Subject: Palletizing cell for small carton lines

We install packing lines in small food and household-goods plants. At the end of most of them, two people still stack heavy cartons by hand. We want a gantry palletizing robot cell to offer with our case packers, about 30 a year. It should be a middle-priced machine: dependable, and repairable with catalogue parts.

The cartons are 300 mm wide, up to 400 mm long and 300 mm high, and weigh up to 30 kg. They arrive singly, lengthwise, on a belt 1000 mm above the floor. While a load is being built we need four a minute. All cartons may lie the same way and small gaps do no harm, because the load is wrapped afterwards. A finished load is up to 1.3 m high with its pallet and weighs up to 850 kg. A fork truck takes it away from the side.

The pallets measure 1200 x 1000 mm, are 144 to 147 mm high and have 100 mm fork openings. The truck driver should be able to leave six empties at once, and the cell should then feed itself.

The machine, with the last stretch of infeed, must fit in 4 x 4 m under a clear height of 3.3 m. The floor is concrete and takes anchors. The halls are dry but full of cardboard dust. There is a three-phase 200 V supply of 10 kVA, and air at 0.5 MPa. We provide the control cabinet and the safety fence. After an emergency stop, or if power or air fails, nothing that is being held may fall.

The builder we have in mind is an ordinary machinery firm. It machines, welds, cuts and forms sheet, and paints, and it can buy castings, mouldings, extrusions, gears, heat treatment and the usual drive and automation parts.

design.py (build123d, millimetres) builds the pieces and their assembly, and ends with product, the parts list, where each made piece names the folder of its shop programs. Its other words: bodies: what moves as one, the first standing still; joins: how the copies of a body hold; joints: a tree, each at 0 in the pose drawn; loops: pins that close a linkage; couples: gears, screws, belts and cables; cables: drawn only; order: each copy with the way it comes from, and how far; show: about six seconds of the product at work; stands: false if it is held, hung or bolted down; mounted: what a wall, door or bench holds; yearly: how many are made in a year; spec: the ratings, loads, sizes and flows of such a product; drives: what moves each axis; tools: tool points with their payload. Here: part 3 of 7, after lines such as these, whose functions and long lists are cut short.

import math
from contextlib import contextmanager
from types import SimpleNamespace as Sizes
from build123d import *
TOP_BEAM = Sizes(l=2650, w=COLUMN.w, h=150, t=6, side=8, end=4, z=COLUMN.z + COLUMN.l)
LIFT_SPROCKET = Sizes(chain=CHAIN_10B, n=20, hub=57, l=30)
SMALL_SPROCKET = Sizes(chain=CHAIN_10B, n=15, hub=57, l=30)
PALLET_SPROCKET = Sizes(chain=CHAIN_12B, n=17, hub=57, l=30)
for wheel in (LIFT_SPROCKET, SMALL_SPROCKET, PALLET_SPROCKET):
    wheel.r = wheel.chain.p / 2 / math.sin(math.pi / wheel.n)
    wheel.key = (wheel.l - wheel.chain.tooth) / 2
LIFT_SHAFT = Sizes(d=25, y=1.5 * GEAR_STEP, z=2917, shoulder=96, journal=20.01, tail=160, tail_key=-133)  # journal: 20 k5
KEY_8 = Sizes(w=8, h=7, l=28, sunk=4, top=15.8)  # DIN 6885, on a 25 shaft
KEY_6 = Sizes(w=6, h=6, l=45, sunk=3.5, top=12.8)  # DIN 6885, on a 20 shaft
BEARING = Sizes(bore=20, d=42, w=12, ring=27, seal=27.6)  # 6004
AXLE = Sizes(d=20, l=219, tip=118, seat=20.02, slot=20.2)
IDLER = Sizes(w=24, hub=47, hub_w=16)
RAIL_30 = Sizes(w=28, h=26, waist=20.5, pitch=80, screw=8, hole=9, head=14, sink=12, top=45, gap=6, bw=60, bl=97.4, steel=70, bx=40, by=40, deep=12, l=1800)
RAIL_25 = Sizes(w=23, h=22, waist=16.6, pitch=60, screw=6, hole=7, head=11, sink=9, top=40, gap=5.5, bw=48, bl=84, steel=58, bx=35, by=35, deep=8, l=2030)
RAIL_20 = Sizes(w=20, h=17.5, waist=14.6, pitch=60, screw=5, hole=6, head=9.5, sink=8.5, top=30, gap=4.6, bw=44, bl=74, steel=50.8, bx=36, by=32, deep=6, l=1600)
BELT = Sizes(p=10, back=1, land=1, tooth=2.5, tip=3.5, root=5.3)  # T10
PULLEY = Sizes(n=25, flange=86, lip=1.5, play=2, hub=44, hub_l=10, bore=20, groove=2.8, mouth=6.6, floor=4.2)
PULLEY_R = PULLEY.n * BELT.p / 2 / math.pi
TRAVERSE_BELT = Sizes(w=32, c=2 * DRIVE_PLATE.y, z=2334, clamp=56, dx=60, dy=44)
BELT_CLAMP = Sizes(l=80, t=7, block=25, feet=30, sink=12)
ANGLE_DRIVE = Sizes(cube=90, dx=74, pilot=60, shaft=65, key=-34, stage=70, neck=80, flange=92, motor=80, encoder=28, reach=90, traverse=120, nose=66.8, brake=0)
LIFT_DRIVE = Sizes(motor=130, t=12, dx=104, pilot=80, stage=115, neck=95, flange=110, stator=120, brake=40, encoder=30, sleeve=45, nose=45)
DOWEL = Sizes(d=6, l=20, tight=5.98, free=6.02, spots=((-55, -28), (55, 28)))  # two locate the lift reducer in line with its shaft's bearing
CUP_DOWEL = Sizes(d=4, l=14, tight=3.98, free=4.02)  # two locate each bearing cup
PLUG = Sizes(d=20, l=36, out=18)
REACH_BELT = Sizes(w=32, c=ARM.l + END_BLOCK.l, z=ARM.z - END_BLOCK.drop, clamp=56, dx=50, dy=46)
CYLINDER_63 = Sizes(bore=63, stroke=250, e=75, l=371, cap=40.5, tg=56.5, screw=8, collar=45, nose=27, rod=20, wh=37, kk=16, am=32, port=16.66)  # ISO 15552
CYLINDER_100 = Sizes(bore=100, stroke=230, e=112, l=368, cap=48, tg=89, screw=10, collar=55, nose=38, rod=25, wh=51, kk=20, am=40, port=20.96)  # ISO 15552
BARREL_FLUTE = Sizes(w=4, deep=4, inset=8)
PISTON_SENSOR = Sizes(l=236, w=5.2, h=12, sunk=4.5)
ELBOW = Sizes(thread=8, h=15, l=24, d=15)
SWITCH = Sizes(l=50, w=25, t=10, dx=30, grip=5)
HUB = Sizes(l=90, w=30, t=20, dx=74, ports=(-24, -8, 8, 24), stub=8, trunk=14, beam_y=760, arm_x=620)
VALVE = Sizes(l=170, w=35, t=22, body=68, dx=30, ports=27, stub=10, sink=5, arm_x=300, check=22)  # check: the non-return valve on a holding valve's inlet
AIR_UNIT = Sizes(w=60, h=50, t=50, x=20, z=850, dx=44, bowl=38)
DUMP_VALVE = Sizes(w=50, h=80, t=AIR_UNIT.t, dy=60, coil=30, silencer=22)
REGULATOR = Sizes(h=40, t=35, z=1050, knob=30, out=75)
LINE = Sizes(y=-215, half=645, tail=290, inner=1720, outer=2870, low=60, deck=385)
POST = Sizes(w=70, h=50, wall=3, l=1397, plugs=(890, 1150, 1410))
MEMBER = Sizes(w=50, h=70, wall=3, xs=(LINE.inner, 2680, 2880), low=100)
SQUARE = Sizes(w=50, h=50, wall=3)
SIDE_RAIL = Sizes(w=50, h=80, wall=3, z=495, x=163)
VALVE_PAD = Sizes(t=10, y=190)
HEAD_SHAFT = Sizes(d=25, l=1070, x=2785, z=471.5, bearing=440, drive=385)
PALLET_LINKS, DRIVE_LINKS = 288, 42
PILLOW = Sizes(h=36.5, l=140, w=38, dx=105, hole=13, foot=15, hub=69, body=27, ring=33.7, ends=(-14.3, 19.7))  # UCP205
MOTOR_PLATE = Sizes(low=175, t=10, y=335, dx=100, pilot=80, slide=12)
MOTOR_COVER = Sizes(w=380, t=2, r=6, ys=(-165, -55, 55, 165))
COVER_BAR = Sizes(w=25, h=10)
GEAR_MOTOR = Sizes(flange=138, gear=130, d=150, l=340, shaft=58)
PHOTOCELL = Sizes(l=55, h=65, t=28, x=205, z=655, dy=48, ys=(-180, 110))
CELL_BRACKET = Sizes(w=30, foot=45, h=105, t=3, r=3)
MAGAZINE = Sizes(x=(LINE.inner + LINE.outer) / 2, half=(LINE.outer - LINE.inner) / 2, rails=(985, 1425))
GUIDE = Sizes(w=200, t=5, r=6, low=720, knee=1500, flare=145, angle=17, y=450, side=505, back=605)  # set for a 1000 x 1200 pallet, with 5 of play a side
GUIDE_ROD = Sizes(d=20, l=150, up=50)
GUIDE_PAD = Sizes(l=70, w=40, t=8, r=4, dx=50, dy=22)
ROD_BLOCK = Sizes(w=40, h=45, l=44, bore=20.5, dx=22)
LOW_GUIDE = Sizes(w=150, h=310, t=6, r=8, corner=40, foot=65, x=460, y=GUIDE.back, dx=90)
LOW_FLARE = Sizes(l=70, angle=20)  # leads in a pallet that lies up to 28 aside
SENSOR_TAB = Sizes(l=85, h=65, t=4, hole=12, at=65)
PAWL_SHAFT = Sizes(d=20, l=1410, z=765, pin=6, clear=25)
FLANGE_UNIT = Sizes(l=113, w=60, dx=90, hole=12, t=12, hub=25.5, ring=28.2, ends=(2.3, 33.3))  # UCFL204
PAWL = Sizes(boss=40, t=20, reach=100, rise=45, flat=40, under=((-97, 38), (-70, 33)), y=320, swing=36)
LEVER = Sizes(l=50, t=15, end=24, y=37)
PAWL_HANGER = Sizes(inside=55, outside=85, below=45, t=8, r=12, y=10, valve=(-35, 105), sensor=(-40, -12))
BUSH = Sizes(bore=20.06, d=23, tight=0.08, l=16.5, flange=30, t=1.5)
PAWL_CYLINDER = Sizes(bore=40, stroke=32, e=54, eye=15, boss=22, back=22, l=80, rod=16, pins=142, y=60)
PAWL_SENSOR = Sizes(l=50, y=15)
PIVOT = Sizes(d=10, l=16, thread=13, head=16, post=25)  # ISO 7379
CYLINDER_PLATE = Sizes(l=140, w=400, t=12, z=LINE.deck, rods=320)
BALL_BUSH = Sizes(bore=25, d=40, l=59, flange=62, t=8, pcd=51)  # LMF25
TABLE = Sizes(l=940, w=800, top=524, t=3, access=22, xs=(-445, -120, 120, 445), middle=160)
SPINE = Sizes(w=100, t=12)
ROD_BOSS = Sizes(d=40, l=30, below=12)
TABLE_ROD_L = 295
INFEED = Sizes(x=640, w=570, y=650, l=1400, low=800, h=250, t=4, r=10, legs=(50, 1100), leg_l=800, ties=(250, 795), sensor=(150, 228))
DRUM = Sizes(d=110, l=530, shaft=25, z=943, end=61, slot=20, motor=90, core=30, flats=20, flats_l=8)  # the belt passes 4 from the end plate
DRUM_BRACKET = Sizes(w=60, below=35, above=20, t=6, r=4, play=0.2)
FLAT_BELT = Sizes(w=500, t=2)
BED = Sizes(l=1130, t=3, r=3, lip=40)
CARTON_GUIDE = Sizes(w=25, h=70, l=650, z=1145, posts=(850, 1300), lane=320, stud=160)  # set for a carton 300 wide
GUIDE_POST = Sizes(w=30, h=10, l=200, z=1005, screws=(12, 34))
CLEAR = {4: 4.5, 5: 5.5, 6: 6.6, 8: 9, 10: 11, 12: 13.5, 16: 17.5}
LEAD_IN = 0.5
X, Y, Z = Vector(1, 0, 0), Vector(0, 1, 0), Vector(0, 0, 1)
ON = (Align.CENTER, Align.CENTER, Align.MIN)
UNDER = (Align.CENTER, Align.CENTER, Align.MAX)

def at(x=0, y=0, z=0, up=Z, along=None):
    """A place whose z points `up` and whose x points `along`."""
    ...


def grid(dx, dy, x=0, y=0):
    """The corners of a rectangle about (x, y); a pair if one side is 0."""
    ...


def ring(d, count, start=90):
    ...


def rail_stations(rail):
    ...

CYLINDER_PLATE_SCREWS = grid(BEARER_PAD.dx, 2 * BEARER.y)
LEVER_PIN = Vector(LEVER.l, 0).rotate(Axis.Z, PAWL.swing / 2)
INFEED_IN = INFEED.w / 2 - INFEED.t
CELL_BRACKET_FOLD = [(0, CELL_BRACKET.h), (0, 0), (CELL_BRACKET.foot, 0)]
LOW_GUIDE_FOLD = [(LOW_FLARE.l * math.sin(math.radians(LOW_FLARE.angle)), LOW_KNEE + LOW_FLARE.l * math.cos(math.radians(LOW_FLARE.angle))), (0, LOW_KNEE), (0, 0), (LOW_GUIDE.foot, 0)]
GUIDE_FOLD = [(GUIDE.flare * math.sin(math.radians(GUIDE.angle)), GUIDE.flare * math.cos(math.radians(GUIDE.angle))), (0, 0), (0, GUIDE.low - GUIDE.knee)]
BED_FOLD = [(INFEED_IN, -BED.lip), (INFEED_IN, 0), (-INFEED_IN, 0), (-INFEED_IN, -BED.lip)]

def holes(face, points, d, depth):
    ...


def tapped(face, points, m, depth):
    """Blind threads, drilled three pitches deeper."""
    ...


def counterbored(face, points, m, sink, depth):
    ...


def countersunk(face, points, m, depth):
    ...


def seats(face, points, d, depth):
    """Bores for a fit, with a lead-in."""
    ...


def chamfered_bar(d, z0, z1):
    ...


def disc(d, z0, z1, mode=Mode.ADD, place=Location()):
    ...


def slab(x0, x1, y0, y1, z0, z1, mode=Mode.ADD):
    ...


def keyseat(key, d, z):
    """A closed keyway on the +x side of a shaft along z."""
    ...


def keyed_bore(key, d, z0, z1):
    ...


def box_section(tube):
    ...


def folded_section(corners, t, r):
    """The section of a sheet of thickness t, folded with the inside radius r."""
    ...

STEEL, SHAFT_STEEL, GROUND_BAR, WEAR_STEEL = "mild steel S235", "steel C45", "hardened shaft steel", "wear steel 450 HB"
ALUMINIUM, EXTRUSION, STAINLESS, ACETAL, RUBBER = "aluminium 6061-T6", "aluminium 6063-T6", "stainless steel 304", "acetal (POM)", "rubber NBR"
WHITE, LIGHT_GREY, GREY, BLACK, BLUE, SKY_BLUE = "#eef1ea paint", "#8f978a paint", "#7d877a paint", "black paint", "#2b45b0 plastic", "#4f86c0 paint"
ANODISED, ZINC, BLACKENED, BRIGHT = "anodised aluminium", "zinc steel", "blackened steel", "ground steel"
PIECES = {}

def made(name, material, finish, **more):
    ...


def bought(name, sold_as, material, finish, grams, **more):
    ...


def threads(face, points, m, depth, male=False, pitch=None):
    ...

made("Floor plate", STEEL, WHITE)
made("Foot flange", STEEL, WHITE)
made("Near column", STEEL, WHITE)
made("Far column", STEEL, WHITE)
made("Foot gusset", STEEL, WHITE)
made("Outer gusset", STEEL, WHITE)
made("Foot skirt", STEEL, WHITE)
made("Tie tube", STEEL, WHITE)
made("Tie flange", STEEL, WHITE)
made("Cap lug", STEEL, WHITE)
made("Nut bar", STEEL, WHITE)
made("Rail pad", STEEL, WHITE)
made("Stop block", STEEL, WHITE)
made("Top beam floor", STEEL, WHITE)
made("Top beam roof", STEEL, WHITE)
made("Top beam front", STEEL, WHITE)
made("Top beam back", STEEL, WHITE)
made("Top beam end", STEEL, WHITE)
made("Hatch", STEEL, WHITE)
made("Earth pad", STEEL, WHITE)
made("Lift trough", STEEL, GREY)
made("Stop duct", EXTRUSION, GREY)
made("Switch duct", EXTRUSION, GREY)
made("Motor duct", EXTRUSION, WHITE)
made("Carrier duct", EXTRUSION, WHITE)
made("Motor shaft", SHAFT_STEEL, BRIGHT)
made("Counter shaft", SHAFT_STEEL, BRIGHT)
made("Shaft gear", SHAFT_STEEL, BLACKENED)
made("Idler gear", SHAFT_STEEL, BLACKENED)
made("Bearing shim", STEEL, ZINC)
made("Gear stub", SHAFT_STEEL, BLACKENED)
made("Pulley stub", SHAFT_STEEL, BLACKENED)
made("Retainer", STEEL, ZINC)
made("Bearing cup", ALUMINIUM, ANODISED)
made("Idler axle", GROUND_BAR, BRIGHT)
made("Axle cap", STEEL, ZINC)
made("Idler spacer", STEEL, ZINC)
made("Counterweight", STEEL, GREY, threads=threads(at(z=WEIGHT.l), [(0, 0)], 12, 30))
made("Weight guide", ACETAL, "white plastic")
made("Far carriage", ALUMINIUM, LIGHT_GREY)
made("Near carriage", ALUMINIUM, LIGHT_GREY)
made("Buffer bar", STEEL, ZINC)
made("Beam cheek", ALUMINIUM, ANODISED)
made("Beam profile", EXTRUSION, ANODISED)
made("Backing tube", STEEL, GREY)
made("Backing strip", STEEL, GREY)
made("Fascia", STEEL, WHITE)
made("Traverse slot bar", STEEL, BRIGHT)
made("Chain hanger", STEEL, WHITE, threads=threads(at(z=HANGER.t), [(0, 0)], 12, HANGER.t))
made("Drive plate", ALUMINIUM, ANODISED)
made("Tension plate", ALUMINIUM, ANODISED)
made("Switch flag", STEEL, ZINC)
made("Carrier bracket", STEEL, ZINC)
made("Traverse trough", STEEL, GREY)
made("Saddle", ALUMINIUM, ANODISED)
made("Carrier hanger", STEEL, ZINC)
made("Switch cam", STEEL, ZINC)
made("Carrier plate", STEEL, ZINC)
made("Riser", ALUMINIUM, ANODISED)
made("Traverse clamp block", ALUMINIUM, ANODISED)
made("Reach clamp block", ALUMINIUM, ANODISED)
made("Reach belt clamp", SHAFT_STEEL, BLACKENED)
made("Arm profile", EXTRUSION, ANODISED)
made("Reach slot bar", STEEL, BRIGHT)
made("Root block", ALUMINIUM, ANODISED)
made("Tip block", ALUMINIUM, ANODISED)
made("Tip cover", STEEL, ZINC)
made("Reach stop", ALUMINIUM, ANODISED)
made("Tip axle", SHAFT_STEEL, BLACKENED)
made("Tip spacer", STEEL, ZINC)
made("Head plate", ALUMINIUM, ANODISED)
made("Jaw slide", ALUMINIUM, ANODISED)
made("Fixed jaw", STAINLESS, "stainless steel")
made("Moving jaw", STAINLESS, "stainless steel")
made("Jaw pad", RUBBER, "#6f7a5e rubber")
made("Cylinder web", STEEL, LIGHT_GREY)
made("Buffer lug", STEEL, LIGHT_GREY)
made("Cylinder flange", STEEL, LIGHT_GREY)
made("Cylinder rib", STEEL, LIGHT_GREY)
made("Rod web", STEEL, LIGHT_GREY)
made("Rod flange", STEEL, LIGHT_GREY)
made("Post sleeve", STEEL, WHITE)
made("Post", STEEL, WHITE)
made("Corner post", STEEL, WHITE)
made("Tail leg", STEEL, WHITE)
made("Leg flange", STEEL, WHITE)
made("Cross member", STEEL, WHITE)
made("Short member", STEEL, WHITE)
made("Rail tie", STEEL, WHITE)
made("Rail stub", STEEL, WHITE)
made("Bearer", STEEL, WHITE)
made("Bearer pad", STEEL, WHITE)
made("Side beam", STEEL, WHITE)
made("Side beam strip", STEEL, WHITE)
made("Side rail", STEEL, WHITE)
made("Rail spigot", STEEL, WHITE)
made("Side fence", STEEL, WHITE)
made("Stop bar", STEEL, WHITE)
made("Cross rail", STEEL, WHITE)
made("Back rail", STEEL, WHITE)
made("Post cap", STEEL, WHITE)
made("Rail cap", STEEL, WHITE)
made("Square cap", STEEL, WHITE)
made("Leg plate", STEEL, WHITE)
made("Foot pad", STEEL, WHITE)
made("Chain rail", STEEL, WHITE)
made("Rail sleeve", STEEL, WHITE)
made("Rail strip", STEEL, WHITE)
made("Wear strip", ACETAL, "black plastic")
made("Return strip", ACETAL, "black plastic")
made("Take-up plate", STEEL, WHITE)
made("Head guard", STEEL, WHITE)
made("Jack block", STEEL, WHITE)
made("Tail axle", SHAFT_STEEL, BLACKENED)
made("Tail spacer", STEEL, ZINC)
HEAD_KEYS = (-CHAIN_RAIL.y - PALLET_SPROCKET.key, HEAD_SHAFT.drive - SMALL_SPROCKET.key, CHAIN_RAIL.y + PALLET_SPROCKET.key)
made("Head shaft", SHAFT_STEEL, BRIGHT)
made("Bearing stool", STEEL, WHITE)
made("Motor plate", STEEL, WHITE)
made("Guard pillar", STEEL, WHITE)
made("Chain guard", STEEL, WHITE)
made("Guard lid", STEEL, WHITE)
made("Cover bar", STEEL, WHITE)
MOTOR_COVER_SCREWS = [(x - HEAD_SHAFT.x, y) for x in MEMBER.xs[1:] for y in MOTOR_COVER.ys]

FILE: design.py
made("Motor cover", STEEL, WHITE)
def make_motor_cover():
    left, right = MEMBER.xs[1] - COVER_BAR.w / 2 - HEAD_SHAFT.x, MEMBER.xs[2] + COVER_BAR.w / 2 - HEAD_SHAFT.x
    with BuildPart() as cover:
        slab(left, right, -MOTOR_COVER.w / 2, MOTOR_COVER.w / 2, 0, MOTOR_COVER.t)
        fillet(cover.edges().filter_by(Axis.Z), MOTOR_COVER.r)
        holes(at(z=MOTOR_COVER.t), MOTOR_COVER_SCREWS, CLEAR[6], MOTOR_COVER.t)
    return cover.part


CELL_UP = PHOTOCELL.z - SIDE_RAIL.z - SIDE_RAIL.h / 2 - SQUARE.h

made("Cell bracket", STEEL, WHITE)
def make_cell_bracket():
    with BuildPart() as bracket:
        extrude(folded_section(CELL_BRACKET_FOLD, CELL_BRACKET.t, CELL_BRACKET.r), CELL_BRACKET.w / 2, both=True)
        holes(at(up=-X), grid(PHOTOCELL.dy, 0, CELL_UP), CLEAR[4], CELL_BRACKET.t)
    return bracket.part


made("Valve pad", STEEL, WHITE)
def make_valve_pad():
    with BuildPart() as pad:
        Box(VALVE.body, VALVE.w, VALVE_PAD.t, align=ON)
        holes(at(z=VALVE_PAD.t), grid(VALVE.dx, 0), 4, VALVE_PAD.t)
    return pad.part


# ================================================================ magazine
made("Flared guide", STEEL, WHITE)
def make_flared_guide():
    with BuildPart() as guide:
        extrude(folded_section(GUIDE_FOLD, GUIDE.t, GUIDE.r), GUIDE.w / 2, both=True)
        for z in MAGAZINE.rails:
            countersunk(at(0, z + GUIDE_ROD.up - GUIDE.knee, 0, -X, Z), grid(GUIDE_PAD.dx, GUIDE_PAD.dy), 5, GUIDE.t)
    return guide.part


made("Guide pad", STEEL, WHITE)
def make_guide_pad():
    with BuildPart() as pad:
        with BuildSketch():
            RectangleRounded(GUIDE_PAD.l, GUIDE_PAD.w, GUIDE_PAD.r)
        extrude(amount=GUIDE_PAD.t)
        holes(at(z=GUIDE_PAD.t), grid(GUIDE_PAD.dx, GUIDE_PAD.dy), 5, GUIDE_PAD.t)
    return pad.part


made("Setting rod", STEEL, WHITE)
def make_setting_rod():
    with BuildPart() as rod:
        Cylinder(GUIDE_ROD.d / 2, GUIDE_ROD.l, align=ON)
    return rod.part


ROD_OFFSET = GUIDE_ROD.up + (ROD_BLOCK.bore - GUIDE_ROD.d - SQUARE.h - ROD_BLOCK.h) / 2

made("Rod block", STEEL, WHITE)
def make_rod_block():
    with BuildPart() as block:
        Box(ROD_BLOCK.w, ROD_BLOCK.h, ROD_BLOCK.l)
        holes(at(z=ROD_BLOCK.l / 2), [(0, ROD_OFFSET)], ROD_BLOCK.bore, ROD_BLOCK.l)
        holes(at(y=ROD_BLOCK.h / 2, up=Y), grid(0, ROD_BLOCK.dx), 8, ROD_BLOCK.h / 2)
    return block.part


made("Low guide", STEEL, WHITE)
def make_low_guide():
    with BuildPart() as guide:
        extrude(folded_section(LOW_GUIDE_FOLD, LOW_GUIDE.t, LOW_GUIDE.r), LOW_GUIDE.w / 2, both=True)
        fillet(guide.edges().filter_by(Axis((0, 0, 0), X.rotate(Axis.Z, -LOW_FLARE.angle))).group_by(Axis.Y)[-1], LOW_GUIDE.corner)
        holes(at(up=-Y), grid(0, LOW_GUIDE.dx, LINE.half - LOW_GUIDE.y), CLEAR[8], LOW_GUIDE.t)
    return guide.part


made("Sensor tab", STEEL, WHITE)
def make_sensor_tab():
    with BuildPart() as tab:
        slab(0, SENSOR_TAB.l, -SENSOR_TAB.h / 2, SENSOR_TAB.h / 2, 0, SENSOR_TAB.t)
        fillet(tab.edges().filter_by(Axis.Z).group_by(Axis.X)[-1], SENSOR_TAB.t)
        holes(at(z=SENSOR_TAB.t), [(SENSOR_TAB.at, 0)], SENSOR_TAB.hole, SENSOR_TAB.t)
    return tab.part


made("Pawl shaft", SHAFT_STEEL, BRIGHT)
def make_pawl_shaft():
    with BuildPart() as shaft:
        chamfered_bar(PAWL_SHAFT.d, -PAWL_SHAFT.l / 2, PAWL_SHAFT.l / 2)
        holes(at(y=PAWL_SHAFT.d / 2, up=Y), [(0, y) for y in (-PAWL.y, PAWL.y, LEVER.y + LEVER.t / 2)], PAWL_SHAFT.pin, PAWL_SHAFT.d)
    return shaft.part


def pinned_bore(t):
    seats(at(z=t), [(0, 0)], AXLE.seat, t)
    holes(at(0, PAWL.boss / 2, t / 2, Y), [(0, 0)], PAWL_SHAFT.pin, PAWL.boss)


made("Pawl", WEAR_STEEL, WHITE)
def make_pawl():
    half = PAWL.boss / 2
    with BuildPart() as pawl:
        with BuildSketch():
            Polygon((half, -half), (half, half), (-half, half), (PAWL.flat - PAWL.reach, PAWL.rise), (-PAWL.reach, PAWL.rise), *PAWL.under, (-half, -half), align=None)
            fillet(vertices().group_by(Axis.X)[-1], half / 2)
        extrude(amount=PAWL.t)
        pinned_bore(PAWL.t)
    return pawl.part


made("Pawl lever", STEEL, WHITE)
def make_pawl_lever():
    half, x, y, end = PAWL.boss / 2, LEVER_PIN.X, LEVER_PIN.Y, LEVER.end / 2
    with BuildPart() as lever:
        with BuildSketch():
            Polygon((-half, half), (-half, -half), (half, -half), (x + end, y - end), (x + end, y + end), (x - end, y + end), (half, half), align=None)
            ends = vertices().group_by(Axis.X)
            fillet(ends[0] + ends[-1], half / 2)
        extrude(amount=LEVER.t)
        pinned_bore(LEVER.t)
        holes(at(z=LEVER.t), [(x, y)], 8, LEVER.t)
    return lever.part


made("Pawl hanger", STEEL, WHITE)
def make_pawl_hanger():
    top = MAGAZINE.rails[0] - SQUARE.h / 2 - PAWL_SHAFT.z
    with BuildPart() as hanger:
        slab(-PAWL_HANGER.inside, PAWL_HANGER.outside, -PAWL_HANGER.below, top, 0, PAWL_HANGER.t)
        fillet(hanger.edges().filter_by(Axis.Z), PAWL_HANGER.r)
        seats(at(z=PAWL_HANGER.t), [(0, 0)], BUSH.d, PAWL_HANGER.t)
        holes(at(z=PAWL_HANGER.t), grid(0, VALVE.dx, *PAWL_HANGER.valve), 4, PAWL_HANGER.t)
        holes(at(z=PAWL_HANGER.t), grid(0, SWITCH.dx, *PAWL_HANGER.sensor), 4, PAWL_HANGER.t)
    return hanger.part


made("Pivot post", STEEL, WHITE)
def make_pivot_post():
    length = LEVER.y + LEVER.t - PAWL_HANGER.y - PAWL_HANGER.t
    with BuildPart() as post:
        Cylinder(PIVOT.post / 2, length, align=ON)
        tapped(at(z=length), [(0, 0)], 8, PIVOT.thread + 2)
    return post.part


made("Cylinder plate", STEEL, WHITE)
def make_cylinder_plate():
    with BuildPart() as plate:
        Box(CYLINDER_PLATE.l, CYLINDER_PLATE.w, CYLINDER_PLATE.t, align=ON)
        holes(at(z=CYLINDER_PLATE.t), [(0, 0)], CYLINDER_100.collar + 0.5, CYLINDER_PLATE.t)
        holes(at(z=CYLINDER_PLATE.t), grid(CYLINDER_100.tg, CYLINDER_100.tg), CLEAR[10], CYLINDER_PLATE.t)
        holes(at(z=CYLINDER_PLATE.t), CYLINDER_PLATE_SCREWS, CLEAR[8], CYLINDER_PLATE.t)
        for x, y in grid(0, CYLINDER_PLATE.rods):
            holes(at(x, y, CYLINDER_PLATE.t), [(0, 0)], BALL_BUSH.bore + 5, CYLINDER_PLATE.t)
            holes(at(x, y, CYLINDER_PLATE.t), ring(BALL_BUSH.pcd, 4, 45), 5, CYLINDER_PLATE.t)
    return plate.part


made("Table side", STEEL, WHITE)
def make_table_side():
    with BuildPart() as tube:
        extrude(box_section(SQUARE), TABLE.l / 2, both=True)
    return tube.part


made("Table rung", STEEL, WHITE)
def make_table_rung():
    with BuildPart() as tube:
        extrude(box_section(SQUARE), TABLE.w / 2 - SQUARE.w, both=True)
    return tube.part


made("Table deck", STEEL, WHITE)
def make_table_deck():
    window = (TABLE.w - TABLE.middle) / 2 - SQUARE.w
    with BuildPart() as deck:
        with BuildSketch():
            RectangleRounded(TABLE.l, TABLE.w, 2 * SQUARE.wall)
            for a, b in zip(TABLE.xs, TABLE.xs[1:]):  # open between the rungs
                with Locations(grid(0, TABLE.middle + window, (a + b) / 2)):
                    RectangleRounded(b - a - SQUARE.w, window, 2 * SQUARE.wall, mode=Mode.SUBTRACT)
        extrude(amount=TABLE.t)
        holes(at(z=TABLE.t), grid(CYLINDER_PLATE.rods, 0), TABLE.access, TABLE.t)
    return deck.part


made("Table spine", STEEL, WHITE)
def make_table_spine():
    with BuildPart() as spine:
        Box(TABLE.l - SQUARE.w / 2, SPINE.w, SPINE.t, align=ON)
        holes(at(z=SPINE.t), grid(CYLINDER_PLATE.rods, 0), CLEAR[10], SPINE.t)
        holes(at(z=SPINE.t), [(0, 0)], ROD_BOSS.d + 0.2, SPINE.t)
    return spine.part


made("Rod boss", STEEL, WHITE)
def make_rod_boss():
    with BuildPart() as boss:
        Cylinder(ROD_BOSS.d / 2, ROD_BOSS.l, align=ON)
        holes(at(z=ROD_BOSS.l), [(0, 0)], CYLINDER_100.kk, ROD_BOSS.l)  # M20 x 1.5
    return boss.part


made("Table rod", GROUND_BAR, BRIGHT)
def make_table_rod():
    with BuildPart() as rod:
        chamfered_bar(BALL_BUSH.bore, -TABLE_ROD_L, 0)
        tapped(at(), [(0, 0)], 10, 22)
    return rod.part


# ================================================================ infeed
made("Infeed side", STEEL, WHITE)
def make_infeed_side():
    face = at(0, -INFEED.low, INFEED.t)
    with BuildPart() as side:
        with BuildSketch():
            Rectangle(INFEED.l, INFEED.h, align=Align.MIN)
            with Locations((INFEED.l - DRUM.end, DRUM.z - INFEED.low)):
                SlotOverall(DRUM.slot, CLEAR[10], mode=Mode.SUBTRACT)
        extrude(amount=INFEED.t)
        holes(face, [(DRUM.end, DRUM.z)], CLEAR[10], INFEED.t)
        holes(face, [(y, GUIDE_POST.z + z) for y in CARTON_GUIDE.posts for z in GUIDE_POST.screws], CLEAR[6], INFEED.t)
        holes(at(z=INFEED.t), grid(SWITCH.dx, 0, *INFEED.sensor), 4, INFEED.t)
    return side.part


made("Drum bracket", STEEL, WHITE)
def make_drum_bracket():
    """A fork for the flats of the drum motor's axle, which lies on the origin."""
    b = DRUM_BRACKET
    with BuildPart() as fork:
        slab(-b.w / 2, b.w / 2, -b.below, b.above, 0, b.t)
        fillet(fork.edges().filter_by(Axis.Z), b.r)
        slab(-DRUM.flats / 2 - b.play, DRUM.flats / 2 + b.play, -DRUM.shaft / 2, b.above, 0, b.t, Mode.SUBTRACT)
    return fork.part


made("Infeed end", STEEL, WHITE)
def make_infeed_end():
    with BuildPart() as end:
        Box(INFEED.w, INFEED.h, INFEED.t, align=ON)
    return end.part


made("Infeed leg", STEEL, WHITE)
def make_infeed_leg():
    with BuildPart() as leg:
        extrude(box_section(POST), INFEED.leg_l)
    return leg.part


made("Infeed tie", STEEL, WHITE)
def make_infeed_tie():
    with BuildPart() as tie:
        extrude(box_section(SQUARE), INFEED_IN - POST.w, both=True)
    return tie.part


made("Infeed bed", STEEL, WHITE)
def make_infeed_bed():
    with BuildPart() as bed:
        extrude(folded_section(BED_FOLD, BED.t, BED.r), BED.l / 2, both=True)
    return bed.part


made("Guide post", STEEL, BLACK)
def make_guide_post():
    with BuildPart() as post:
        Box(GUIDE_POST.w, GUIDE_POST.h, GUIDE_POST.l, align=ON)
        holes(at(y=-GUIDE_POST.h / 2, up=-Y), [(0, z) for z in GUIDE_POST.screws], CLEAR[6], GUIDE_POST.h)
        holes(at(y=-GUIDE_POST.h / 2, up=-Y), [(0, CARTON_GUIDE.z - GUIDE_POST.z)], CLEAR[12], GUIDE_POST.h)
    return post.part


made("Carton guide", ACETAL, "#3fbf7a plastic")
def make_carton_guide():
    with BuildPart() as guide:
        Box(CARTON_GUIDE.w, CARTON_GUIDE.h, CARTON_GUIDE.l)
        holes(at(CARTON_GUIDE.w / 2, up=X), grid(0, CARTON_GUIDE.posts[1] - CARTON_GUIDE.posts[0]), 12, CARTON_GUIDE.w)
    return guide.part


# ================================================================ bought: rails and blocks
def rail_section(rail, play):
    w, n, h = rail.w / 2 + play, rail.waist / 2 + play, rail.h
    half = [(w, 0), (w, 0.45 * h), (n, 0.58 * h), (n, 0.68 * h), (w, 0.8 * h), (w, h + play)]
    with BuildSketch(Plane.YZ, mode=Mode.PRIVATE) as section:
        Polygon(*half, *[(-y, z) for y, z in half[::-1]], align=None)
    return section.sketch


def make_rail(rail):
    with BuildPart() as bar:
        extrude(rail_section(rail, 0), rail.l / 2, both=True)
        with Locations([(s, 0, rail.h) for s in rail_stations(rail)]):
            CounterBoreHole(rail.hole / 2, rail.head / 2, rail.sink, rail.h)
    return bar.part


def make_rail_block(rail):
    with BuildPart() as block:
        slab(-rail.steel / 2, rail.steel / 2, -rail.bw / 2, rail.bw / 2, rail.gap, rail.top)
        slab(-rail.bl / 2, rail.bl / 2, 1 - rail.bw / 2, rail.bw / 2 - 1, rail.gap, rail.top - 2)  # end caps and wipers
        extrude(rail_section(rail, 0.05), rail.bl / 2, both=True, mode=Mode.SUBTRACT)
        holes(at(z=rail.top), grid(rail.bx, rail.by), rail.screw, rail.deep)
    return block.part


for axis, rail, kind, grams in (("Lift", RAIL_30, "30, standard, 1800 long, 38.7 kN", (8050, 880)), ("Traverse", RAIL_25, "25, standard, 2030 long, 26.5 kN", (6520, 510)),
                                ("Reach", RAIL_20, "20, standard, 1600 long, 19.8 kN", (3540, 250))):
    bought(f"{axis} rail", f"profile rail and carriage {kind}", "bearing steel", "#70766e steel", grams[0])
    bought(f"{axis} block", f"profile rail and carriage {kind}", "bearing steel", BRIGHT, grams[1], threads=threads(at(z=rail.top), grid(rail.bx, rail.by), rail.screw, rail.deep))


# ================================================================ bought: chains, belts and their wheels
def make_chain(chain, pins):
    """Inner and outer links in turn, from pin to pin."""
    links = []
    for inside, outside, d, length in ((chain.inner, chain.over, chain.roller, chain.inner), (chain.over + 0.2, chain.over + 0.2 + 2 * chain.plate, chain.pin, chain.wide)):
        with BuildPart() as link:
            with BuildSketch(Plane.XY.offset(inside / 2), Plane.XY.offset(-outside / 2)):
                SlotCenterToCenter(chain.p, chain.h)
            extrude(amount=(outside - inside) / 2)
            with Locations(grid(chain.p, 0)):
                Cylinder(d / 2, length)
                if d > chain.pin:
                    Hole(chain.pin / 2 + 0.05)
        links.append(link.part.solid())
    return Part(Compound([links[k % 2].moved(at(*(p + q) / 2, along=q - p)) for k, (p, q) in enumerate(zip(pins, pins[1:]))]).wrapped)


bought("Lift chain", "roller chain 10B-1, simplex, open length of 215 pitches", "steel", BLACKENED, 1900)
bought("Pallet chain", f"roller chain 12B-1, simplex, {PALLET_LINKS} pitches", "steel", BLACKENED, 6860)
bought("Drive chain", f"roller chain 10B-1, simplex, {DRIVE_LINKS} pitches", "steel", BLACKENED, 690)


def sprocket_section(wheel):
    """A gap points along +x."""
    seat, step, tip = 0.51 * wheel.chain.roller, 360 / wheel.n, wheel.r + 0.2 * wheel.chain.p
    gap = [Vector(tip, 0).rotate(Axis.Z, -0.44 * step), *[Vector(wheel.r, 0) + Vector(-seat, 0).rotate(Axis.Z, a) for a in (60, 0, -60)], Vector(tip, 0).rotate(Axis.Z, 0.44 * step)]
    with BuildSketch(mode=Mode.PRIVATE) as section:
        rim = []
        for k in range(wheel.n):
            p = [v.rotate(Axis.Z, k * step) for v in gap]
            rim += [Edge.make_line(*p[:2]), Edge.make_three_point_arc(*p[1:4]), Edge.make_line(*p[3:]), Edge.make_line(p[4], gap[0].rotate(Axis.Z, (k + 1) * step))]
        add(Face(Wire(rim)))
    return section.sketch


def make_sprocket(wheel):
    back = -wheel.chain.tooth / 2
    with BuildPart() as sprocket:
        extrude(sprocket_section(wheel), -back, both=True)
        disc(wheel.hub, back, back + wheel.l)
        keyed_bore(KEY_8, LIFT_SHAFT.d, back, back + wheel.l)
        holes(at(wheel.hub / 2, 0, wheel.l / 2, X), [(0, 0)], 6, wheel.hub / 2)
    return sprocket.part


for name, wheel, size, grams in (("Lift sprocket", LIFT_SPROCKET, "10B", 850), ("Drive sprocket", SMALL_SPROCKET, "10B", 600), ("Head sprocket", PALLET_SPROCKET, "12B", 950)):
    bought(name, f"sprocket {size}-1, {wheel.n} teeth, bore 25, keyway 8", SHAFT_STEEL, BLACKENED, grams,
           threads=threads(at(wheel.hub / 2, 0, wheel.l / 2, X), [(0, 0)], 6, wheel.hub / 2 - KEY_8.top))


def make_idler_sprocket(wheel):
    with BuildPart() as sprocket:
        extrude(sprocket_section(wheel), wheel.chain.tooth / 2, both=True)
        Cylinder(IDLER.hub / 2, IDLER.hub_w)
        Hole(BEARING.ring / 2 + 0.05)
    return sprocket.part


def make_ring(bore, d, z0, z1):
    with BuildPart() as race:
        disc(d, z0, z1)
        disc(bore, z0, z1, Mode.SUBTRACT)
    return race.part


for name, sold_as, material, finish, grams in (
        ("Lift idler", "idler sprocket 10B-1, 15 teeth, with sealed ball bearing, bore 20", SHAFT_STEEL, BLACKENED, 330),
        ("Tail idler", "idler sprocket 12B-1, 17 teeth, with sealed ball bearing, bore 20", SHAFT_STEEL, ZINC, 680),
        ("Traverse idler", "idler pulley T10, 25 teeth, 32 mm belt, with sealed ball bearings, bore 20", ALUMINIUM, ANODISED, 480),
        ("Reach idler", "idler pulley T10, 25 teeth, 32 mm belt, with sealed ball bearings, bore 20", ALUMINIUM, ANODISED, 480)):
    bought(name, sold_as, material, finish, grams)
    bought(f"{name} race", sold_as, "bearing steel", BRIGHT, 50)


def pulley_half(belt):
    return (belt.w + PULLEY.play) / 2 + PULLEY.lip


def pulley_rim(belt):
    """Teeth between two flanges, about z; a groove points along +x."""
    r, half = PULLEY_R - BELT.land, pulley_half(belt)
    with BuildSketch(mode=Mode.PRIVATE) as teeth:
        Circle(r - 0.05)
        with PolarLocations(r, PULLEY.n):
            Polygon((0, PULLEY.mouth / 2), (-PULLEY.groove, PULLEY.floor / 2), (-PULLEY.groove, -PULLEY.floor / 2), (0, -PULLEY.mouth / 2), align=None, mode=Mode.SUBTRACT)
    extrude(teeth.sketch, half, both=True)
    disc(PULLEY.flange, -half, PULLEY.lip - half)
    disc(PULLEY.flange, half - PULLEY.lip, half)


def make_pulley(belt):
    half = pulley_half(belt)
    with BuildPart() as pulley:
        pulley_rim(belt)
        disc(PULLEY.hub, half, half + PULLEY.hub_l)
        keyed_bore(KEY_6, PULLEY.bore, -half, half + PULLEY.hub_l)
        holes(at(PULLEY.hub / 2, 0, half + PULLEY.hub_l / 2, X), [(0, 0)], 5, PULLEY.hub / 2)
    return pulley.part


def make_idler_pulley(belt):
    with BuildPart() as pulley:
        pulley_rim(belt)
        Hole(BEARING.ring / 2 + 0.05)
        for s in (-1, 1):
            disc(BEARING.d, IDLER.w / 2, pulley_half(belt), Mode.SUBTRACT, at(up=Z * s))
    return pulley.part


def make_toothed_belt(belt):
    """Round two pulleys, at the origin and at x = c."""
    def point(s, h):
        run, r = belt.c + math.pi * PULLEY_R, PULLEY_R - h
        lap, s = divmod(s, run)
        p = Vector(s, r) if s < belt.c else Vector(belt.c, 0) + Vector(0, r).rotate(Axis.Z, -math.degrees((s - belt.c) / PULLEY_R))
        return Vector(belt.c, 0) - p if lap % 2 else p
    tooth = [(-BELT.root / 2, BELT.land), (-BELT.tip / 2, BELT.land + BELT.tooth), (BELT.tip / 2, BELT.land + BELT.tooth), (BELT.root / 2, BELT.land)]
    with BuildPart() as band:
        with BuildSketch(mode=Mode.PRIVATE) as back:
            with Locations((belt.c / 2, 0)):
                SlotCenterToCenter(belt.c, 2 * (PULLEY_R + BELT.back))
        teeth = Wire.make_polygon([point(k * BELT.p + u, h) for k in range(round(2 * belt.c / BELT.p) + PULLEY.n) for u, h in tooth])
        extrude(Pos(0, 0, -belt.w / 2) * Face(back.wire(), [teeth]), belt.w, dir=Z, clean=False)
    return band.part


bought("Traverse belt clamp", "toothed clamp plate T10 for a 32 mm belt", ALUMINIUM, ANODISED, 70, threads=threads(at(), grid(TRAVERSE_BELT.dx, TRAVERSE_BELT.dy), 5, BELT_CLAMP.t))
def make_traverse_belt_clamp():
    belt = TRAVERSE_BELT
    with BuildPart() as plate:
        Box(BELT_CLAMP.l, belt.clamp, BELT_CLAMP.t, align=UNDER)
        with GridLocations(BELT.p, 1, BELT_CLAMP.l // BELT.p + 1, 1):
            Box(BELT.root, belt.w + 1, BELT.tooth, align=UNDER, mode=Mode.SUBTRACT)
        holes(at(), grid(belt.dx, belt.dy), 5, BELT_CLAMP.t)
    return plate.part

for axis, belt, form, grams in (("Traverse", TRAVERSE_BELT, "endless", (480, 620)), ("Reach", REACH_BELT, "open length", (480, 570))):
    bought(f"{axis} pulley", f"timing pulley T10, 25 teeth, {belt.w} mm belt, bore 20, keyway", ALUMINIUM, ANODISED, grams[0],
           threads=threads(at(PULLEY.hub / 2, 0, pulley_half(belt) + PULLEY.hub_l / 2, X), [(0, 0)], 5, PULLEY.hub / 2 - KEY_6.top))
    bought(f"{axis} belt", f"timing belt T10, {belt.w} wide, steel cords, {form}, {2 * belt.c + PULLEY.n * BELT.p} long", "rubber", "black rubber", grams[1], flexible=True)


def make_key(key):
    with BuildPart() as bar:
        with BuildSketch():
            SlotOverall(key.l, key.w)
        extrude(amount=key.h)
    return bar.part


bought("Shaft key", "parallel key DIN6885 A 8 x 7 x 28, steel C45", SHAFT_STEEL, BRIGHT, 11)
bought("Reducer key", "parallel key DIN6885 A 8 x 7 x 45, steel C45", SHAFT_STEEL, BRIGHT, 19)
bought("Pulley key", "parallel key DIN6885 A 6 x 6 x 45, steel C45", SHAFT_STEEL, BRIGHT, 12)
PIECES["Bearing inner ring"] = PIECES["Bearing outer ring"] = {"bought": "BEARING 6004"}

PIECES["Dowel"] = {"bought": f"ISO2338 {DOWEL.d}x{DOWEL.l}"}
PIECES["Cup dowel"] = {"bought": f"ISO2338 {CUP_DOWEL.d}x{CUP_DOWEL.l}"}
def make_dowel(size):
    with BuildPart() as pin:
        chamfered_bar(size.d, 0, size.l)
    return pin.part


# ================================================================ bought: servo gear motors
def motor_section(side):
    with BuildSketch(mode=Mode.PRIVATE) as section:
        Rectangle(side, side)
        chamfer(vertices(), 0.2 * side)
    return section.sketch


def angled_socket(side, z, y):
    """A keyed round socket with its plug, on the motor's +x side, facing the output."""
    slab(side / 2 - 8, side / 2 + PLUG.out, y - PLUG.d / 2, y + PLUG.d / 2, z - PLUG.d / 2, z + PLUG.d / 2)
    disc(PLUG.d - 2, z - PLUG.l, z + PLUG.d / 2, place=Pos(side / 2 + PLUG.out, y))


def make_stator(side, length):
    with BuildPart() as stator:
        extrude(motor_section(side), length)
        disc(side / 2 + 1, 12, length - 12, Mode.SUBTRACT)
        disc(side / 5 + 0.1, 0, length, Mode.SUBTRACT)
        angled_socket(side, length - PLUG.d, -PLUG.d * 0.6)
    return stator.part


def make_rotor(drive, length):
    """The rotor with its shaft, which carries the reducer's sun wheel and runs back into the encoder."""
    with BuildPart() as rotor:
        disc(drive.motor / 5, -drive.nose, length + drive.brake + drive.encoder / 2 - 1)
        disc(drive.motor / 2, 12.1, length - 12.1)
    return rotor.part


def make_encoder(side, length):
    with BuildPart() as cap:
        disc(side - 6, 0, length)
        fillet(cap.edges().sort_by(Axis.Z)[-1], 4)
        disc(side / 5 + 0.1, 0, length / 2, Mode.SUBTRACT)
        angled_socket(side, length / 2 - 2, PLUG.d * 0.6)
    return cap.part


def make_lift_brake():
    with BuildPart() as brake:
        extrude(motor_section(LIFT_DRIVE.motor - 4), LIFT_DRIVE.brake)
        disc(LIFT_DRIVE.motor / 5 + 0.1, 0, LIFT_DRIVE.brake, Mode.SUBTRACT)
    return brake.part


def make_lift_reducer():
    d = LIFT_DRIVE
    with BuildPart() as case:
        with BuildSketch():
            RectangleRounded(d.motor, d.motor, 10)
        extrude(amount=d.t)
        disc(d.pilot, -5, 0)
        disc(d.stage, d.t, d.neck)
        extrude(Pos(0, 0, d.neck) * motor_section(d.motor), d.flange - d.neck)
        holes(at(z=d.t), grid(d.dx, d.dx), CLEAR[8], d.t)
        holes(at(z=d.t), [(z, y) for y, z in DOWEL.spots], DOWEL.free, d.t)
        disc(d.sleeve + 0.1, -5, 60, Mode.SUBTRACT)
        disc(91, 59.9, 90.1, Mode.SUBTRACT)
        disc(d.motor / 5 + 0.1, 90, d.flange, Mode.SUBTRACT)
    return case.part


def make_lift_output():
    with BuildPart() as carrier:
        disc(LIFT_DRIVE.sleeve, -5, 60)
        disc(90, 60, 90)
        keyed_bore(KEY_8, LIFT_SHAFT.d, -5, LIFT_SHAFT.tail - TOP_BEAM.w / 2)
        disc(LIFT_DRIVE.motor / 5 + 1, 64, 90, Mode.SUBTRACT)
    return carrier.part


INPUT_AXIS = at(0, 0, ANGLE_DRIVE.cube / 2, X, -Y)
MOTOR_SEAT = INPUT_AXIS * Pos(0, 0, ANGLE_DRIVE.flange)


def make_angle_reducer():
    d = ANGLE_DRIVE
    with BuildPart() as case:
        Box(d.cube, d.cube, d.cube, align=ON)
        chamfer(case.edges().filter_by(Axis.Z), 3)
        disc(d.pilot, -3, 0)
        disc(d.stage, d.cube / 2, d.neck, place=INPUT_AXIS)
        extrude(INPUT_AXIS * Pos(0, 0, d.neck) * motor_section(d.motor), d.flange - d.neck)
        holes(at(z=d.cube), grid(d.dx, d.dx), CLEAR[6], d.cube)
        disc(PULLEY.bore + 0.1, -3, 15, Mode.SUBTRACT)
        disc(51, 14.9, 75.1, Mode.SUBTRACT)
        disc(d.motor / 5 + 0.1, 0, d.flange, Mode.SUBTRACT, INPUT_AXIS)
    return case.part


def make_angle_output():
    with BuildPart() as shaft:
        disc(PULLEY.bore, -ANGLE_DRIVE.shaft, 15)
        chamfer(shaft.edges().sort_by(Axis.Z)[0], LEAD_IN)
        disc(50, 15, 75)
        keyseat(KEY_6, PULLEY.bore, ANGLE_DRIVE.key)
    return shaft.part


LIFT_SERVO = "AC servo motor 200 V 2 kW 3000 rpm with 24 V 9 N m brake, absolute encoder and planetary reducer 20:1, hollow output 25"
TRAVERSE_SERVO = "AC servo motor 200 V 1 kW 3000 rpm with absolute encoder and right-angle planetary reducer 10:1"
REACH_SERVO = "AC servo motor 200 V 750 W 3000 rpm with absolute encoder and right-angle planetary reducer 10:1"
for axis, sold_as, case, grams in (("Lift", LIFT_SERVO, "#4a2b28 paint", (5200, 2000, 5400, 2600, 500)), ("Traverse", TRAVERSE_SERVO, ANODISED, (2900, 1100, 2300, 1200, 250)),
                                   ("Reach", REACH_SERVO, ANODISED, (2900, 1100, 1800, 950, 250))):
    bought(f"{axis} reducer", sold_as, "aluminium", case, grams[0])
    bought(f"{axis} output", sold_as, "steel", BRIGHT, grams[1])
    bought(f"{axis} stator", sold_as, "aluminium", BLACK, grams[2])
    bought(f"{axis} rotor", sold_as, "steel", BRIGHT, grams[3])
    bought(f"{axis} encoder", sold_as, "aluminium", BLACK, grams[4])
bought("Lift brake", LIFT_SERVO, "steel", BLACK, 1800)


def make_gear_motor():
    m = GEAR_MOTOR
    with BuildPart() as motor:
        with BuildSketch():
            RectangleRounded(m.flange, m.flange, 14)
        extrude(amount=m.gear)
        disc(MOTOR_PLATE.pilot, -4, 0)
        with BuildSketch(Plane.XY.offset(m.gear)):
            Circle(m.d / 2 - 10)
            with PolarLocations(m.d / 2 - 7, 20):
                Rectangle(12, 4)  # cooling ribs
        extrude(amount=m.l - m.gear - 60)
        disc(m.d, m.l - 60, m.l)  # fan cowl
        fillet(motor.edges().sort_by(Axis.Z)[-1], 12)
        slab(-40, 40, m.d / 2 - 12, m.d / 2 + 35, m.gear + 20, m.gear + 100)  # terminal box
        disc(HEAD_SHAFT.d + 0.1, -4, 20, Mode.SUBTRACT)
        disc(81, 19.9, 50.1, Mode.SUBTRACT)
        holes(at(up=-Z), grid(MOTOR_PLATE.dx, MOTOR_PLATE.dx), 10, 18)
    return motor.part


def make_gear_motor_shaft():
    with BuildPart() as shaft:
        disc(HEAD_SHAFT.d, -GEAR_MOTOR.shaft, 20)
        disc(80, 20, 50)
        keyseat(KEY_8, HEAD_SHAFT.d, MOTOR_PLATE.y - HEAD_KEYS[1])
    return shaft.part


CONVEYOR_MOTOR = "three-phase helical gear motor 200 V 750 W, 40:1, 36 rpm, flange mounted"
bought("Gear motor", CONVEYOR_MOTOR, "aluminium", BLACK, 16000, threads=threads(at(up=-Z), grid(MOTOR_PLATE.dx, MOTOR_PLATE.dx), 10, 18))
bought("Gear motor shaft", CONVEYOR_MOTOR, "steel", BRIGHT, 1500)


def make_drum():
    with BuildPart() as drum:
        Cylinder(DRUM.d / 2, DRUM.l)
        Cylinder(DRUM.d / 2 - 3, DRUM.l - 40, mode=Mode.SUBTRACT)
        Hole(DRUM.shaft / 2 + 0.05)
    return drum.part


def make_drum_axle(core, flats=False):
    with BuildPart() as axle:
        Cylinder(DRUM.shaft / 2, 2 * INFEED_IN)
        Cylinder(core / 2, DRUM.l - 40.2)
        for s in (-1, 1):
            holes(at(z=s * INFEED_IN, up=Z * s), [(0, 0)], 10, 24)
        if flats:
            with Locations([(x, 0, z) for x, z in grid(DRUM.flats + DRUM.shaft, 2 * INFEED_IN)]):
                Box(DRUM.shaft, DRUM.shaft, 2 * DRUM.flats_l, mode=Mode.SUBTRACT)
    return axle.part


for name, sold_as, grams in (("Drum motor", "drum motor 110 x 530, three-phase 200 V 120 W, 0.4 m/s, axle with flats", 7500), ("Return drum", "idler drum 110 x 530 on sealed ball bearings", 2900)):
    bought(f"{name} shell", sold_as, "steel", ZINC, 5000)
    bought(f"{name} axle", sold_as, "steel", BRIGHT, grams, threads=[t for s in (-1, 1) for t in threads(at(z=s * INFEED_IN, up=Z * s), [(0, 0)], 10, 24)])

bought("Infeed belt", "flat conveyor belt 500 x 2, closed in place by a hinge lacing", "rubber", "#b9c4b4 rubber", 3300, flexible=True)
def make_infeed_belt():
    with BuildPart() as band:
        with BuildSketch():
            SlotCenterToCenter(INFEED.l - 2 * DRUM.end, DRUM.d + 2 * FLAT_BELT.t)
            SlotCenterToCenter(INFEED.l - 2 * DRUM.end, DRUM.d, mode=Mode.SUBTRACT)
        extrude(amount=FLAT_BELT.w / 2, both=True)
    return band.part


# ================================================================ bought: bearings
UCP205, UCFL204 = "pillow block bearing UCP205, 14 kN", "two-bolt flange bearing UCFL204, 12.8 kN"
bought("Pillow block", UCP205, "cast iron", BLACK, 715)
def make_pillow_block():
    with BuildPart() as housing:
        Cylinder(PILLOW.hub / 2, PILLOW.body)
        slab(-PILLOW.hub / 2, PILLOW.hub / 2, -PILLOW.h, 0, -PILLOW.body / 2, PILLOW.body / 2)
        with BuildSketch(Plane(at(y=-PILLOW.h, up=Y))):
            RectangleRounded(PILLOW.l, PILLOW.w, 11)
        extrude(amount=PILLOW.foot)
        disc(7, 0, PILLOW.hub / 2 + 7, place=at(up=Y))  # grease nipple
        holes(at(y=PILLOW.foot - PILLOW.h, up=Y), grid(PILLOW.dx, 0), PILLOW.hole, PILLOW.foot)
        Hole(PILLOW.ring / 2 + 0.05)
    return housing.part


bought("Flange bearing", UCFL204, "cast iron", "#3c4536 paint", 388)
def make_flange_bearing():
    u = FLANGE_UNIT
    big, small = u.w / 2, (u.l - u.dx) / 2
    sin = (big - small) / (u.dx / 2)
    cos = math.sqrt(1 - sin ** 2)
    quarter = [(u.dx / 2 + small * sin, small * cos), (big * sin, big * cos)]
    half = quarter + [(-x, y) for x, y in quarter[::-1]]
    with BuildPart() as housing:
        with BuildSketch():
            Polygon(*half, *[(-x, -y) for x, y in half], align=None)
            Circle(big)
            with Locations(grid(u.dx, 0)):
                Circle(small)
        extrude(amount=u.t)
        disc(u.w - 4, u.t, u.hub)
        fillet(housing.edges().sort_by(Axis.Z)[-1], 3)
        holes(at(z=u.t), grid(u.dx, 0), u.hole, u.t)
        disc(u.ring + 0.1, 0, u.hub, Mode.SUBTRACT)
    return housing.part


def ring_screw(unit):
    """Where the set screw enters a bearing unit's inner ring."""
    return at(unit.ring / 2, 0, unit.ends[1] - 3.2, X)


def make_insert_ring(unit, bore):
    with BuildPart() as race:
        disc(unit.ring, *unit.ends)
        disc(bore, *unit.ends, Mode.SUBTRACT)
        holes(ring_screw(unit), [(0, 0)], 5, unit.ring / 2)
    return race.part


for name, sold_as, unit, shaft, grams in (("Pillow block ring", UCP205, PILLOW, HEAD_SHAFT, 86), ("Flange bearing ring", UCFL204, FLANGE_UNIT, PAWL_SHAFT, 72)):
    bought(name, sold_as, "bearing steel", BRIGHT, grams, threads=threads(ring_screw(unit), [(0, 0)], 5, (unit.ring - shaft.d) / 2))

bought("Shaft bush", "flanged plain bush 20 x 23 x 16.5, flange 30, plastic", ACETAL, "#55594c plastic", 3)
def make_shaft_bush():
    with BuildPart() as bush:
        disc(BUSH.flange, 0, BUSH.t)
        disc(BUSH.d + BUSH.tight, BUSH.t - BUSH.l, 0)
        Hole(BUSH.bore / 2)
    return bush.part


bought("Ball bush", "linear ball bush 25 x 40 x 59, flanged, 980 N", "bearing steel", BRIGHT, 340)
def make_ball_bush():
    with BuildPart() as bush:
        disc(BALL_BUSH.flange, 0, BALL_BUSH.t)
        disc(BALL_BUSH.d, 0, BALL_BUSH.l)
        disc(BALL_BUSH.bore + 0.04, 0, BALL_BUSH.l, Mode.SUBTRACT)
        holes(at(z=BALL_BUSH.t), ring(BALL_BUSH.pcd, 4, 45), CLEAR[5], BALL_BUSH.t)
    return bush.part


# ================================================================ bought: air
def cylinder_ports(c):
    return [at(0, c.e / 2, z, Y, Z) for z in (-c.cap / 2, c.cap / 2 - c.l)]


def make_cylinder_barrel(c):
    with BuildPart() as barrel:
        with BuildSketch(Plane.XY.offset(-c.cap)):
            RectangleRounded(c.e - 3, c.e - 3, 0.12 * c.e)
            with PolarLocations(c.e / 2, 4):
                Rectangle(2 * PISTON_SENSOR.sunk, PISTON_SENSOR.w, mode=Mode.SUBTRACT)
                with Locations(grid(0, c.tg - 2 * BARREL_FLUTE.inset)):  # beside the ribs of the tie screws
                    Rectangle(2 * BARREL_FLUTE.deep, BARREL_FLUTE.w, mode=Mode.SUBTRACT)
            Circle(c.bore / 2, mode=Mode.SUBTRACT)
        extrude(amount=2 * c.cap - c.l)
        with BuildSketch(Plane.XY, Plane.XY.offset(c.cap - c.l)):
            RectangleRounded(c.e, c.e, 0.1 * c.e)
        extrude(amount=-c.cap)
        disc(c.collar, 0, c.nose)
        disc(c.collar, -c.l - 4, -c.l)
        disc(c.rod + 0.1, -c.cap, c.nose, Mode.SUBTRACT)
        for end in (at(), at(z=-c.l, up=-Z)):
            holes(end, grid(c.tg, c.tg), c.screw, 16)
        for port in cylinder_ports(c):
            holes(port, [(0, 0)], c.port, 10)
    return barrel.part


def make_piston_rod(c):
    with BuildPart() as rod:
        disc(c.bore - 0.2, c.cap - c.l + 0.1, -c.cap - c.stroke - 0.1)
        disc(c.rod, -c.cap - c.stroke - 0.1, c.wh)
        disc(c.kk, c.wh, c.wh + c.am)
    return rod.part


def make_elbow(c):
    with BuildPart() as elbow:
        disc(c.port, -ELBOW.thread, 0)
        with BuildSketch():
            RegularPolygon(math.ceil(c.port + 2) / 2, 6, major_radius=False)
        extrude(amount=5)
        disc(ELBOW.d + 2, 5, ELBOW.h + 9)
        disc(ELBOW.d, 0, ELBOW.l, place=at(z=ELBOW.h, up=X))
        disc(6, -ELBOW.thread, ELBOW.h, Mode.SUBTRACT)
        disc(8, -4, ELBOW.l, Mode.SUBTRACT, at(z=ELBOW.h, up=X))
    return elbow.part


for name, c, force, port, pitch, finish, grams in (("Clamp", CYLINDER_63, 1870, "G3/8", 1.337, ANODISED, (2100, 950)), ("Table", CYLINDER_100, 4712, "G1/2", 1.814, "#59634f paint", (4050, 1750))):
    sold_as = f"ISO air cylinder {c.bore} x {c.stroke}, magnetic piston, {force} N at 6 bar"
    bought(f"{name} cylinder", sold_as, "aluminium", finish, grams[0],
           threads=[t for end in (at(), at(z=-c.l, up=-Z)) for t in threads(end, grid(c.tg, c.tg), c.screw, 16)] + [t for p in cylinder_ports(c) for t in threads(p, [(0, 0)], c.port, 10, pitch=pitch)])
    bought(f"{name} piston rod", sold_as, "chromed steel C45", "chrome", grams[1], threads=threads(at(z=c.wh + c.am), [(0, 0)], c.kk, c.am, True, 1.5))
    bought(f"{name} elbow", f"push-in elbow {port} with flow control, 8 mm tube, 10 bar", "brass", "nickel", 45, threads=threads(at(), [(0, 0)], c.port, ELBOW.thread, True, pitch))

bought("Piston sensor", "magnetic position sensor with clip for a cylinder's slot, 24 V 30 mA, 4 to 20 mA", "PA6", "black plastic", 30)
bought("Pawl sensor", "magnetic sensor with two switch points and clip for a cylinder's slot, 24 V 15 mA", "PA6", "black plastic", 8)
def make_slot_sensor(length):
    with BuildPart() as sensor:
        Box(length, PISTON_SENSOR.w, PISTON_SENSOR.h, align=ON)
    return sensor.part


def sensor_slot(c):
    return at(c.e / 2 - PISTON_SENSOR.sunk, 0, -c.l / 2, X, Z)


PAWL_SLOT = Pos(PAWL_CYLINDER.back + PAWL_CYLINDER.l / 2, PAWL_SENSOR.y, PAWL_CYLINDER.e / 2 - PISTON_SENSOR.sunk)
COMPACT_CYLINDER = "compact air cylinder 40 x 32 with rear eye and rod eye, magnetic piston, 754 N at 6 bar"
bought("Pawl cylinder", COMPACT_CYLINDER, "aluminium", SKY_BLUE, 480)
def make_pawl_cylinder():
    """The eye turns about z, the rod points along +x."""
    c, axis = PAWL_CYLINDER, at(up=X)
    with BuildPart() as barrel:
        Cylinder(c.boss / 2, c.eye)
        slab(0, c.back, -c.boss / 2, c.boss / 2, -c.eye / 2, c.eye / 2)
        with BuildSketch(Plane.YZ.offset(c.back)):
            RectangleRounded(c.e, c.e, 6)
        extrude(amount=c.l)
        Cylinder(PIVOT.d / 2 + 0.03, c.eye, mode=Mode.SUBTRACT)
        disc(c.bore, c.back + 14, c.back + 30 + c.stroke, Mode.SUBTRACT, axis)
        disc(c.rod + 0.1, c.back + 30, c.back + c.l, Mode.SUBTRACT, axis)
        with Locations(PAWL_SLOT):
            Box(c.l, PISTON_SENSOR.w, PISTON_SENSOR.sunk, align=ON, mode=Mode.SUBTRACT)
        for x in (c.back + 10, c.back + c.l - 10):
            disc(12, c.e / 2, c.e / 2 + VALVE.stub, place=Pos(x, 0))  # push-in fittings
    return barrel.part


bought("Pawl piston rod", COMPACT_CYLINDER, "chromed steel C45", "chrome", 220)
def make_pawl_piston_rod():
    c, axis = PAWL_CYLINDER, at(up=X)
    with BuildPart() as rod:
        disc(c.bore - 0.2, c.back + 14, c.back + 30, place=axis)
        disc(c.rod, c.back + 30, c.pins - c.boss, place=axis)
        slab(c.pins - c.boss, c.pins, -c.boss / 2, c.boss / 2, -c.eye / 2, c.eye / 2)
        with Locations((c.pins, 0)):
            Cylinder(c.boss / 2, c.eye)
            Cylinder(PIVOT.d / 2 + 0.03, c.eye, mode=Mode.SUBTRACT)
    return rod.part


VALVE_PORTS = [at(k * VALVE.ports, 0, VALVE.t + VALVE.stub) for k in (0, -1, 1)]  # supply and the two outlets
VALVE_SOCKET = at(VALVE.l / 2 - 20, 0, VALVE.t + VALVE.stub)
HOLDING_PORTS = [VALVE_PORTS[0] * Pos(0, 0, VALVE.check), *VALVE_PORTS[1:]]
HOLDING_VALVE = "5/3, closed middle, with hand release of the trapped air and non-return valve at the inlet"
for name, kind, finish in (("Clamp valve", HOLDING_VALVE, ANODISED), ("Table valve", HOLDING_VALVE, SKY_BLUE), ("Pawl valve", "5/2, two coils, detented", ANODISED)):
    bought(name, f"solenoid air valve {kind}, 24 V DC 3 W, with keyed M8 socket and plug", "aluminium", finish, 380)


def make_valve(check=0):
    with BuildPart() as valve:
        Box(VALVE.body, VALVE.w, VALVE.t, align=ON)
        slab(-VALVE.l / 2, VALVE.l / 2, 3 - VALVE.w / 2, VALVE.w / 2 - 3, 1, VALVE.t - 1)  # pilots and coils
        for port in (*VALVE_PORTS, VALVE_SOCKET):
            disc(12, -VALVE.stub, 0, place=port)
        if check:
            disc(16, 0, check, place=VALVE_PORTS[0])
        counterbored(at(z=VALVE.t), grid(VALVE.dx, 0), 4, VALVE.sink, VALVE.t)
    return valve.part


bought("Air unit", "air filter regulator with inlet coupling, shut-off valve and gauge, 0.5 MPa", "aluminium", GREY, 650)
def make_air_unit():
    with BuildPart() as unit:
        Box(AIR_UNIT.w, AIR_UNIT.h, AIR_UNIT.t, align=ON)
        disc(AIR_UNIT.bowl, -110, 70, place=at(z=AIR_UNIT.t / 2, up=Y))  # bowl and knob
        disc(30, AIR_UNIT.t, AIR_UNIT.t + 15)  # gauge
        disc(12, 0, AIR_UNIT.w / 2 + 2 * VALVE.stub, place=at(z=AIR_UNIT.t / 2, up=X))  # coupling for the works' air
        holes(at(z=AIR_UNIT.t), grid(AIR_UNIT.dx, 0), CLEAR[5], AIR_UNIT.t)
    return unit.part


DUMP_SOCKET = at(0, (DUMP_VALVE.h + DUMP_VALVE.coil) / 2, DUMP_VALVE.t)

bought("Dump valve", "monitored soft-start and exhaust solenoid valve 3/2, 24 V DC 3 W, with four outlets and keyed M12 socket and plug", "aluminium", GREY, 560)
def make_dump_valve():
    """It is flanged to the air unit's outlet, on its +x side."""
    v = DUMP_VALVE
    with BuildPart() as unit:
        Box(v.w, v.h, v.t, align=ON)
        with Locations((0, (v.h + v.coil) / 2, v.t / 2)):
            Box(v.coil, v.coil, v.coil)
        disc(HUB.trunk, -v.t / 2, 0, place=DUMP_SOCKET)
        disc(v.silencer, 0, v.h, place=at(z=v.t / 2, up=-Y))
        holes(at(z=v.t), grid(0, v.dy), CLEAR[5], v.t)
    return unit.part


REGULATOR_PORTS = [at(0, s * (REGULATOR.h / 2 + VALVE.stub), REGULATOR.t / 2, Y * s) for s in (-1, 1)]  # in and out

bought("Clamp regulator", "air pressure regulator 0.05 to 0.7 MPa with locking knob and check valve", "aluminium", GREY, 230)
def make_clamp_regulator():
    with BuildPart() as unit:
        Box(AIR_UNIT.w, REGULATOR.h, REGULATOR.t, align=ON)
        disc(REGULATOR.knob, 0, REGULATOR.out, place=at(z=REGULATOR.t / 2, up=-X))
        for port in REGULATOR_PORTS:
            disc(14, -VALVE.stub, 0, place=port)
        holes(at(z=REGULATOR.t), grid(AIR_UNIT.dx, 0), CLEAR[5], REGULATOR.t)
    return unit.part


# ================================================================ bought: cable carriers
def make_carrier_bend(c):
    """The links that lie in the bend, about z and on the +x side."""
    step = 180 / c.links
    chord = 2 * c.r * math.sin(math.radians(step / 2))
    with BuildPart() as bend:
        for inset, first in ((0, 0), (0.8, 1)):  # outer and inner side plates in turn
            with BuildSketch(Plane.XY.offset(c.w / 2 - c.plate + inset), Plane.XY.offset(inset - c.w / 2)):
                with Locations([Rot(0, 0, (k + 0.5) * step - 90) * Pos(c.r * math.cos(math.radians(step / 2)), 0) for k in range(first, c.links, 2)]):
                    SlotCenterToCenter(chord, c.h - inset, rotation=90)
            extrude(amount=c.plate - 2 * inset)
        for s in (-1, 1):  # cross bars
            with PolarLocations(c.r * math.cos(math.radians(step / 2)) + s * (c.h / 2 - 2), c.links, step / 2 - 90, 180):
                Box(2, 0.7 * chord, c.w - c.plate)
        slab(-c.h, 0, -2 * c.r, 2 * c.r, -c.w, c.w, Mode.SUBTRACT)
    return bend.part


def make_carrier_end(c):
    """The end link: the leads run along x, the screws along z."""
    with BuildPart() as end:
        Box(c.end, c.w, c.h)
        Box(c.end, c.w - 2 * c.band, c.h - 6, mode=Mode.SUBTRACT)
        holes(at(z=c.h / 2), grid(0, c.dx), CLEAR[c.screw], c.h)
        holes(at(c.end / 2, up=X), grid(c.dx, 0), c.screw, 12)
        slab(c.end / 2 - 2, c.end / 2, c.band - c.w / 2, c.w / 2 - c.band, -c.h, c.h, Mode.SUBTRACT)
    return end.part
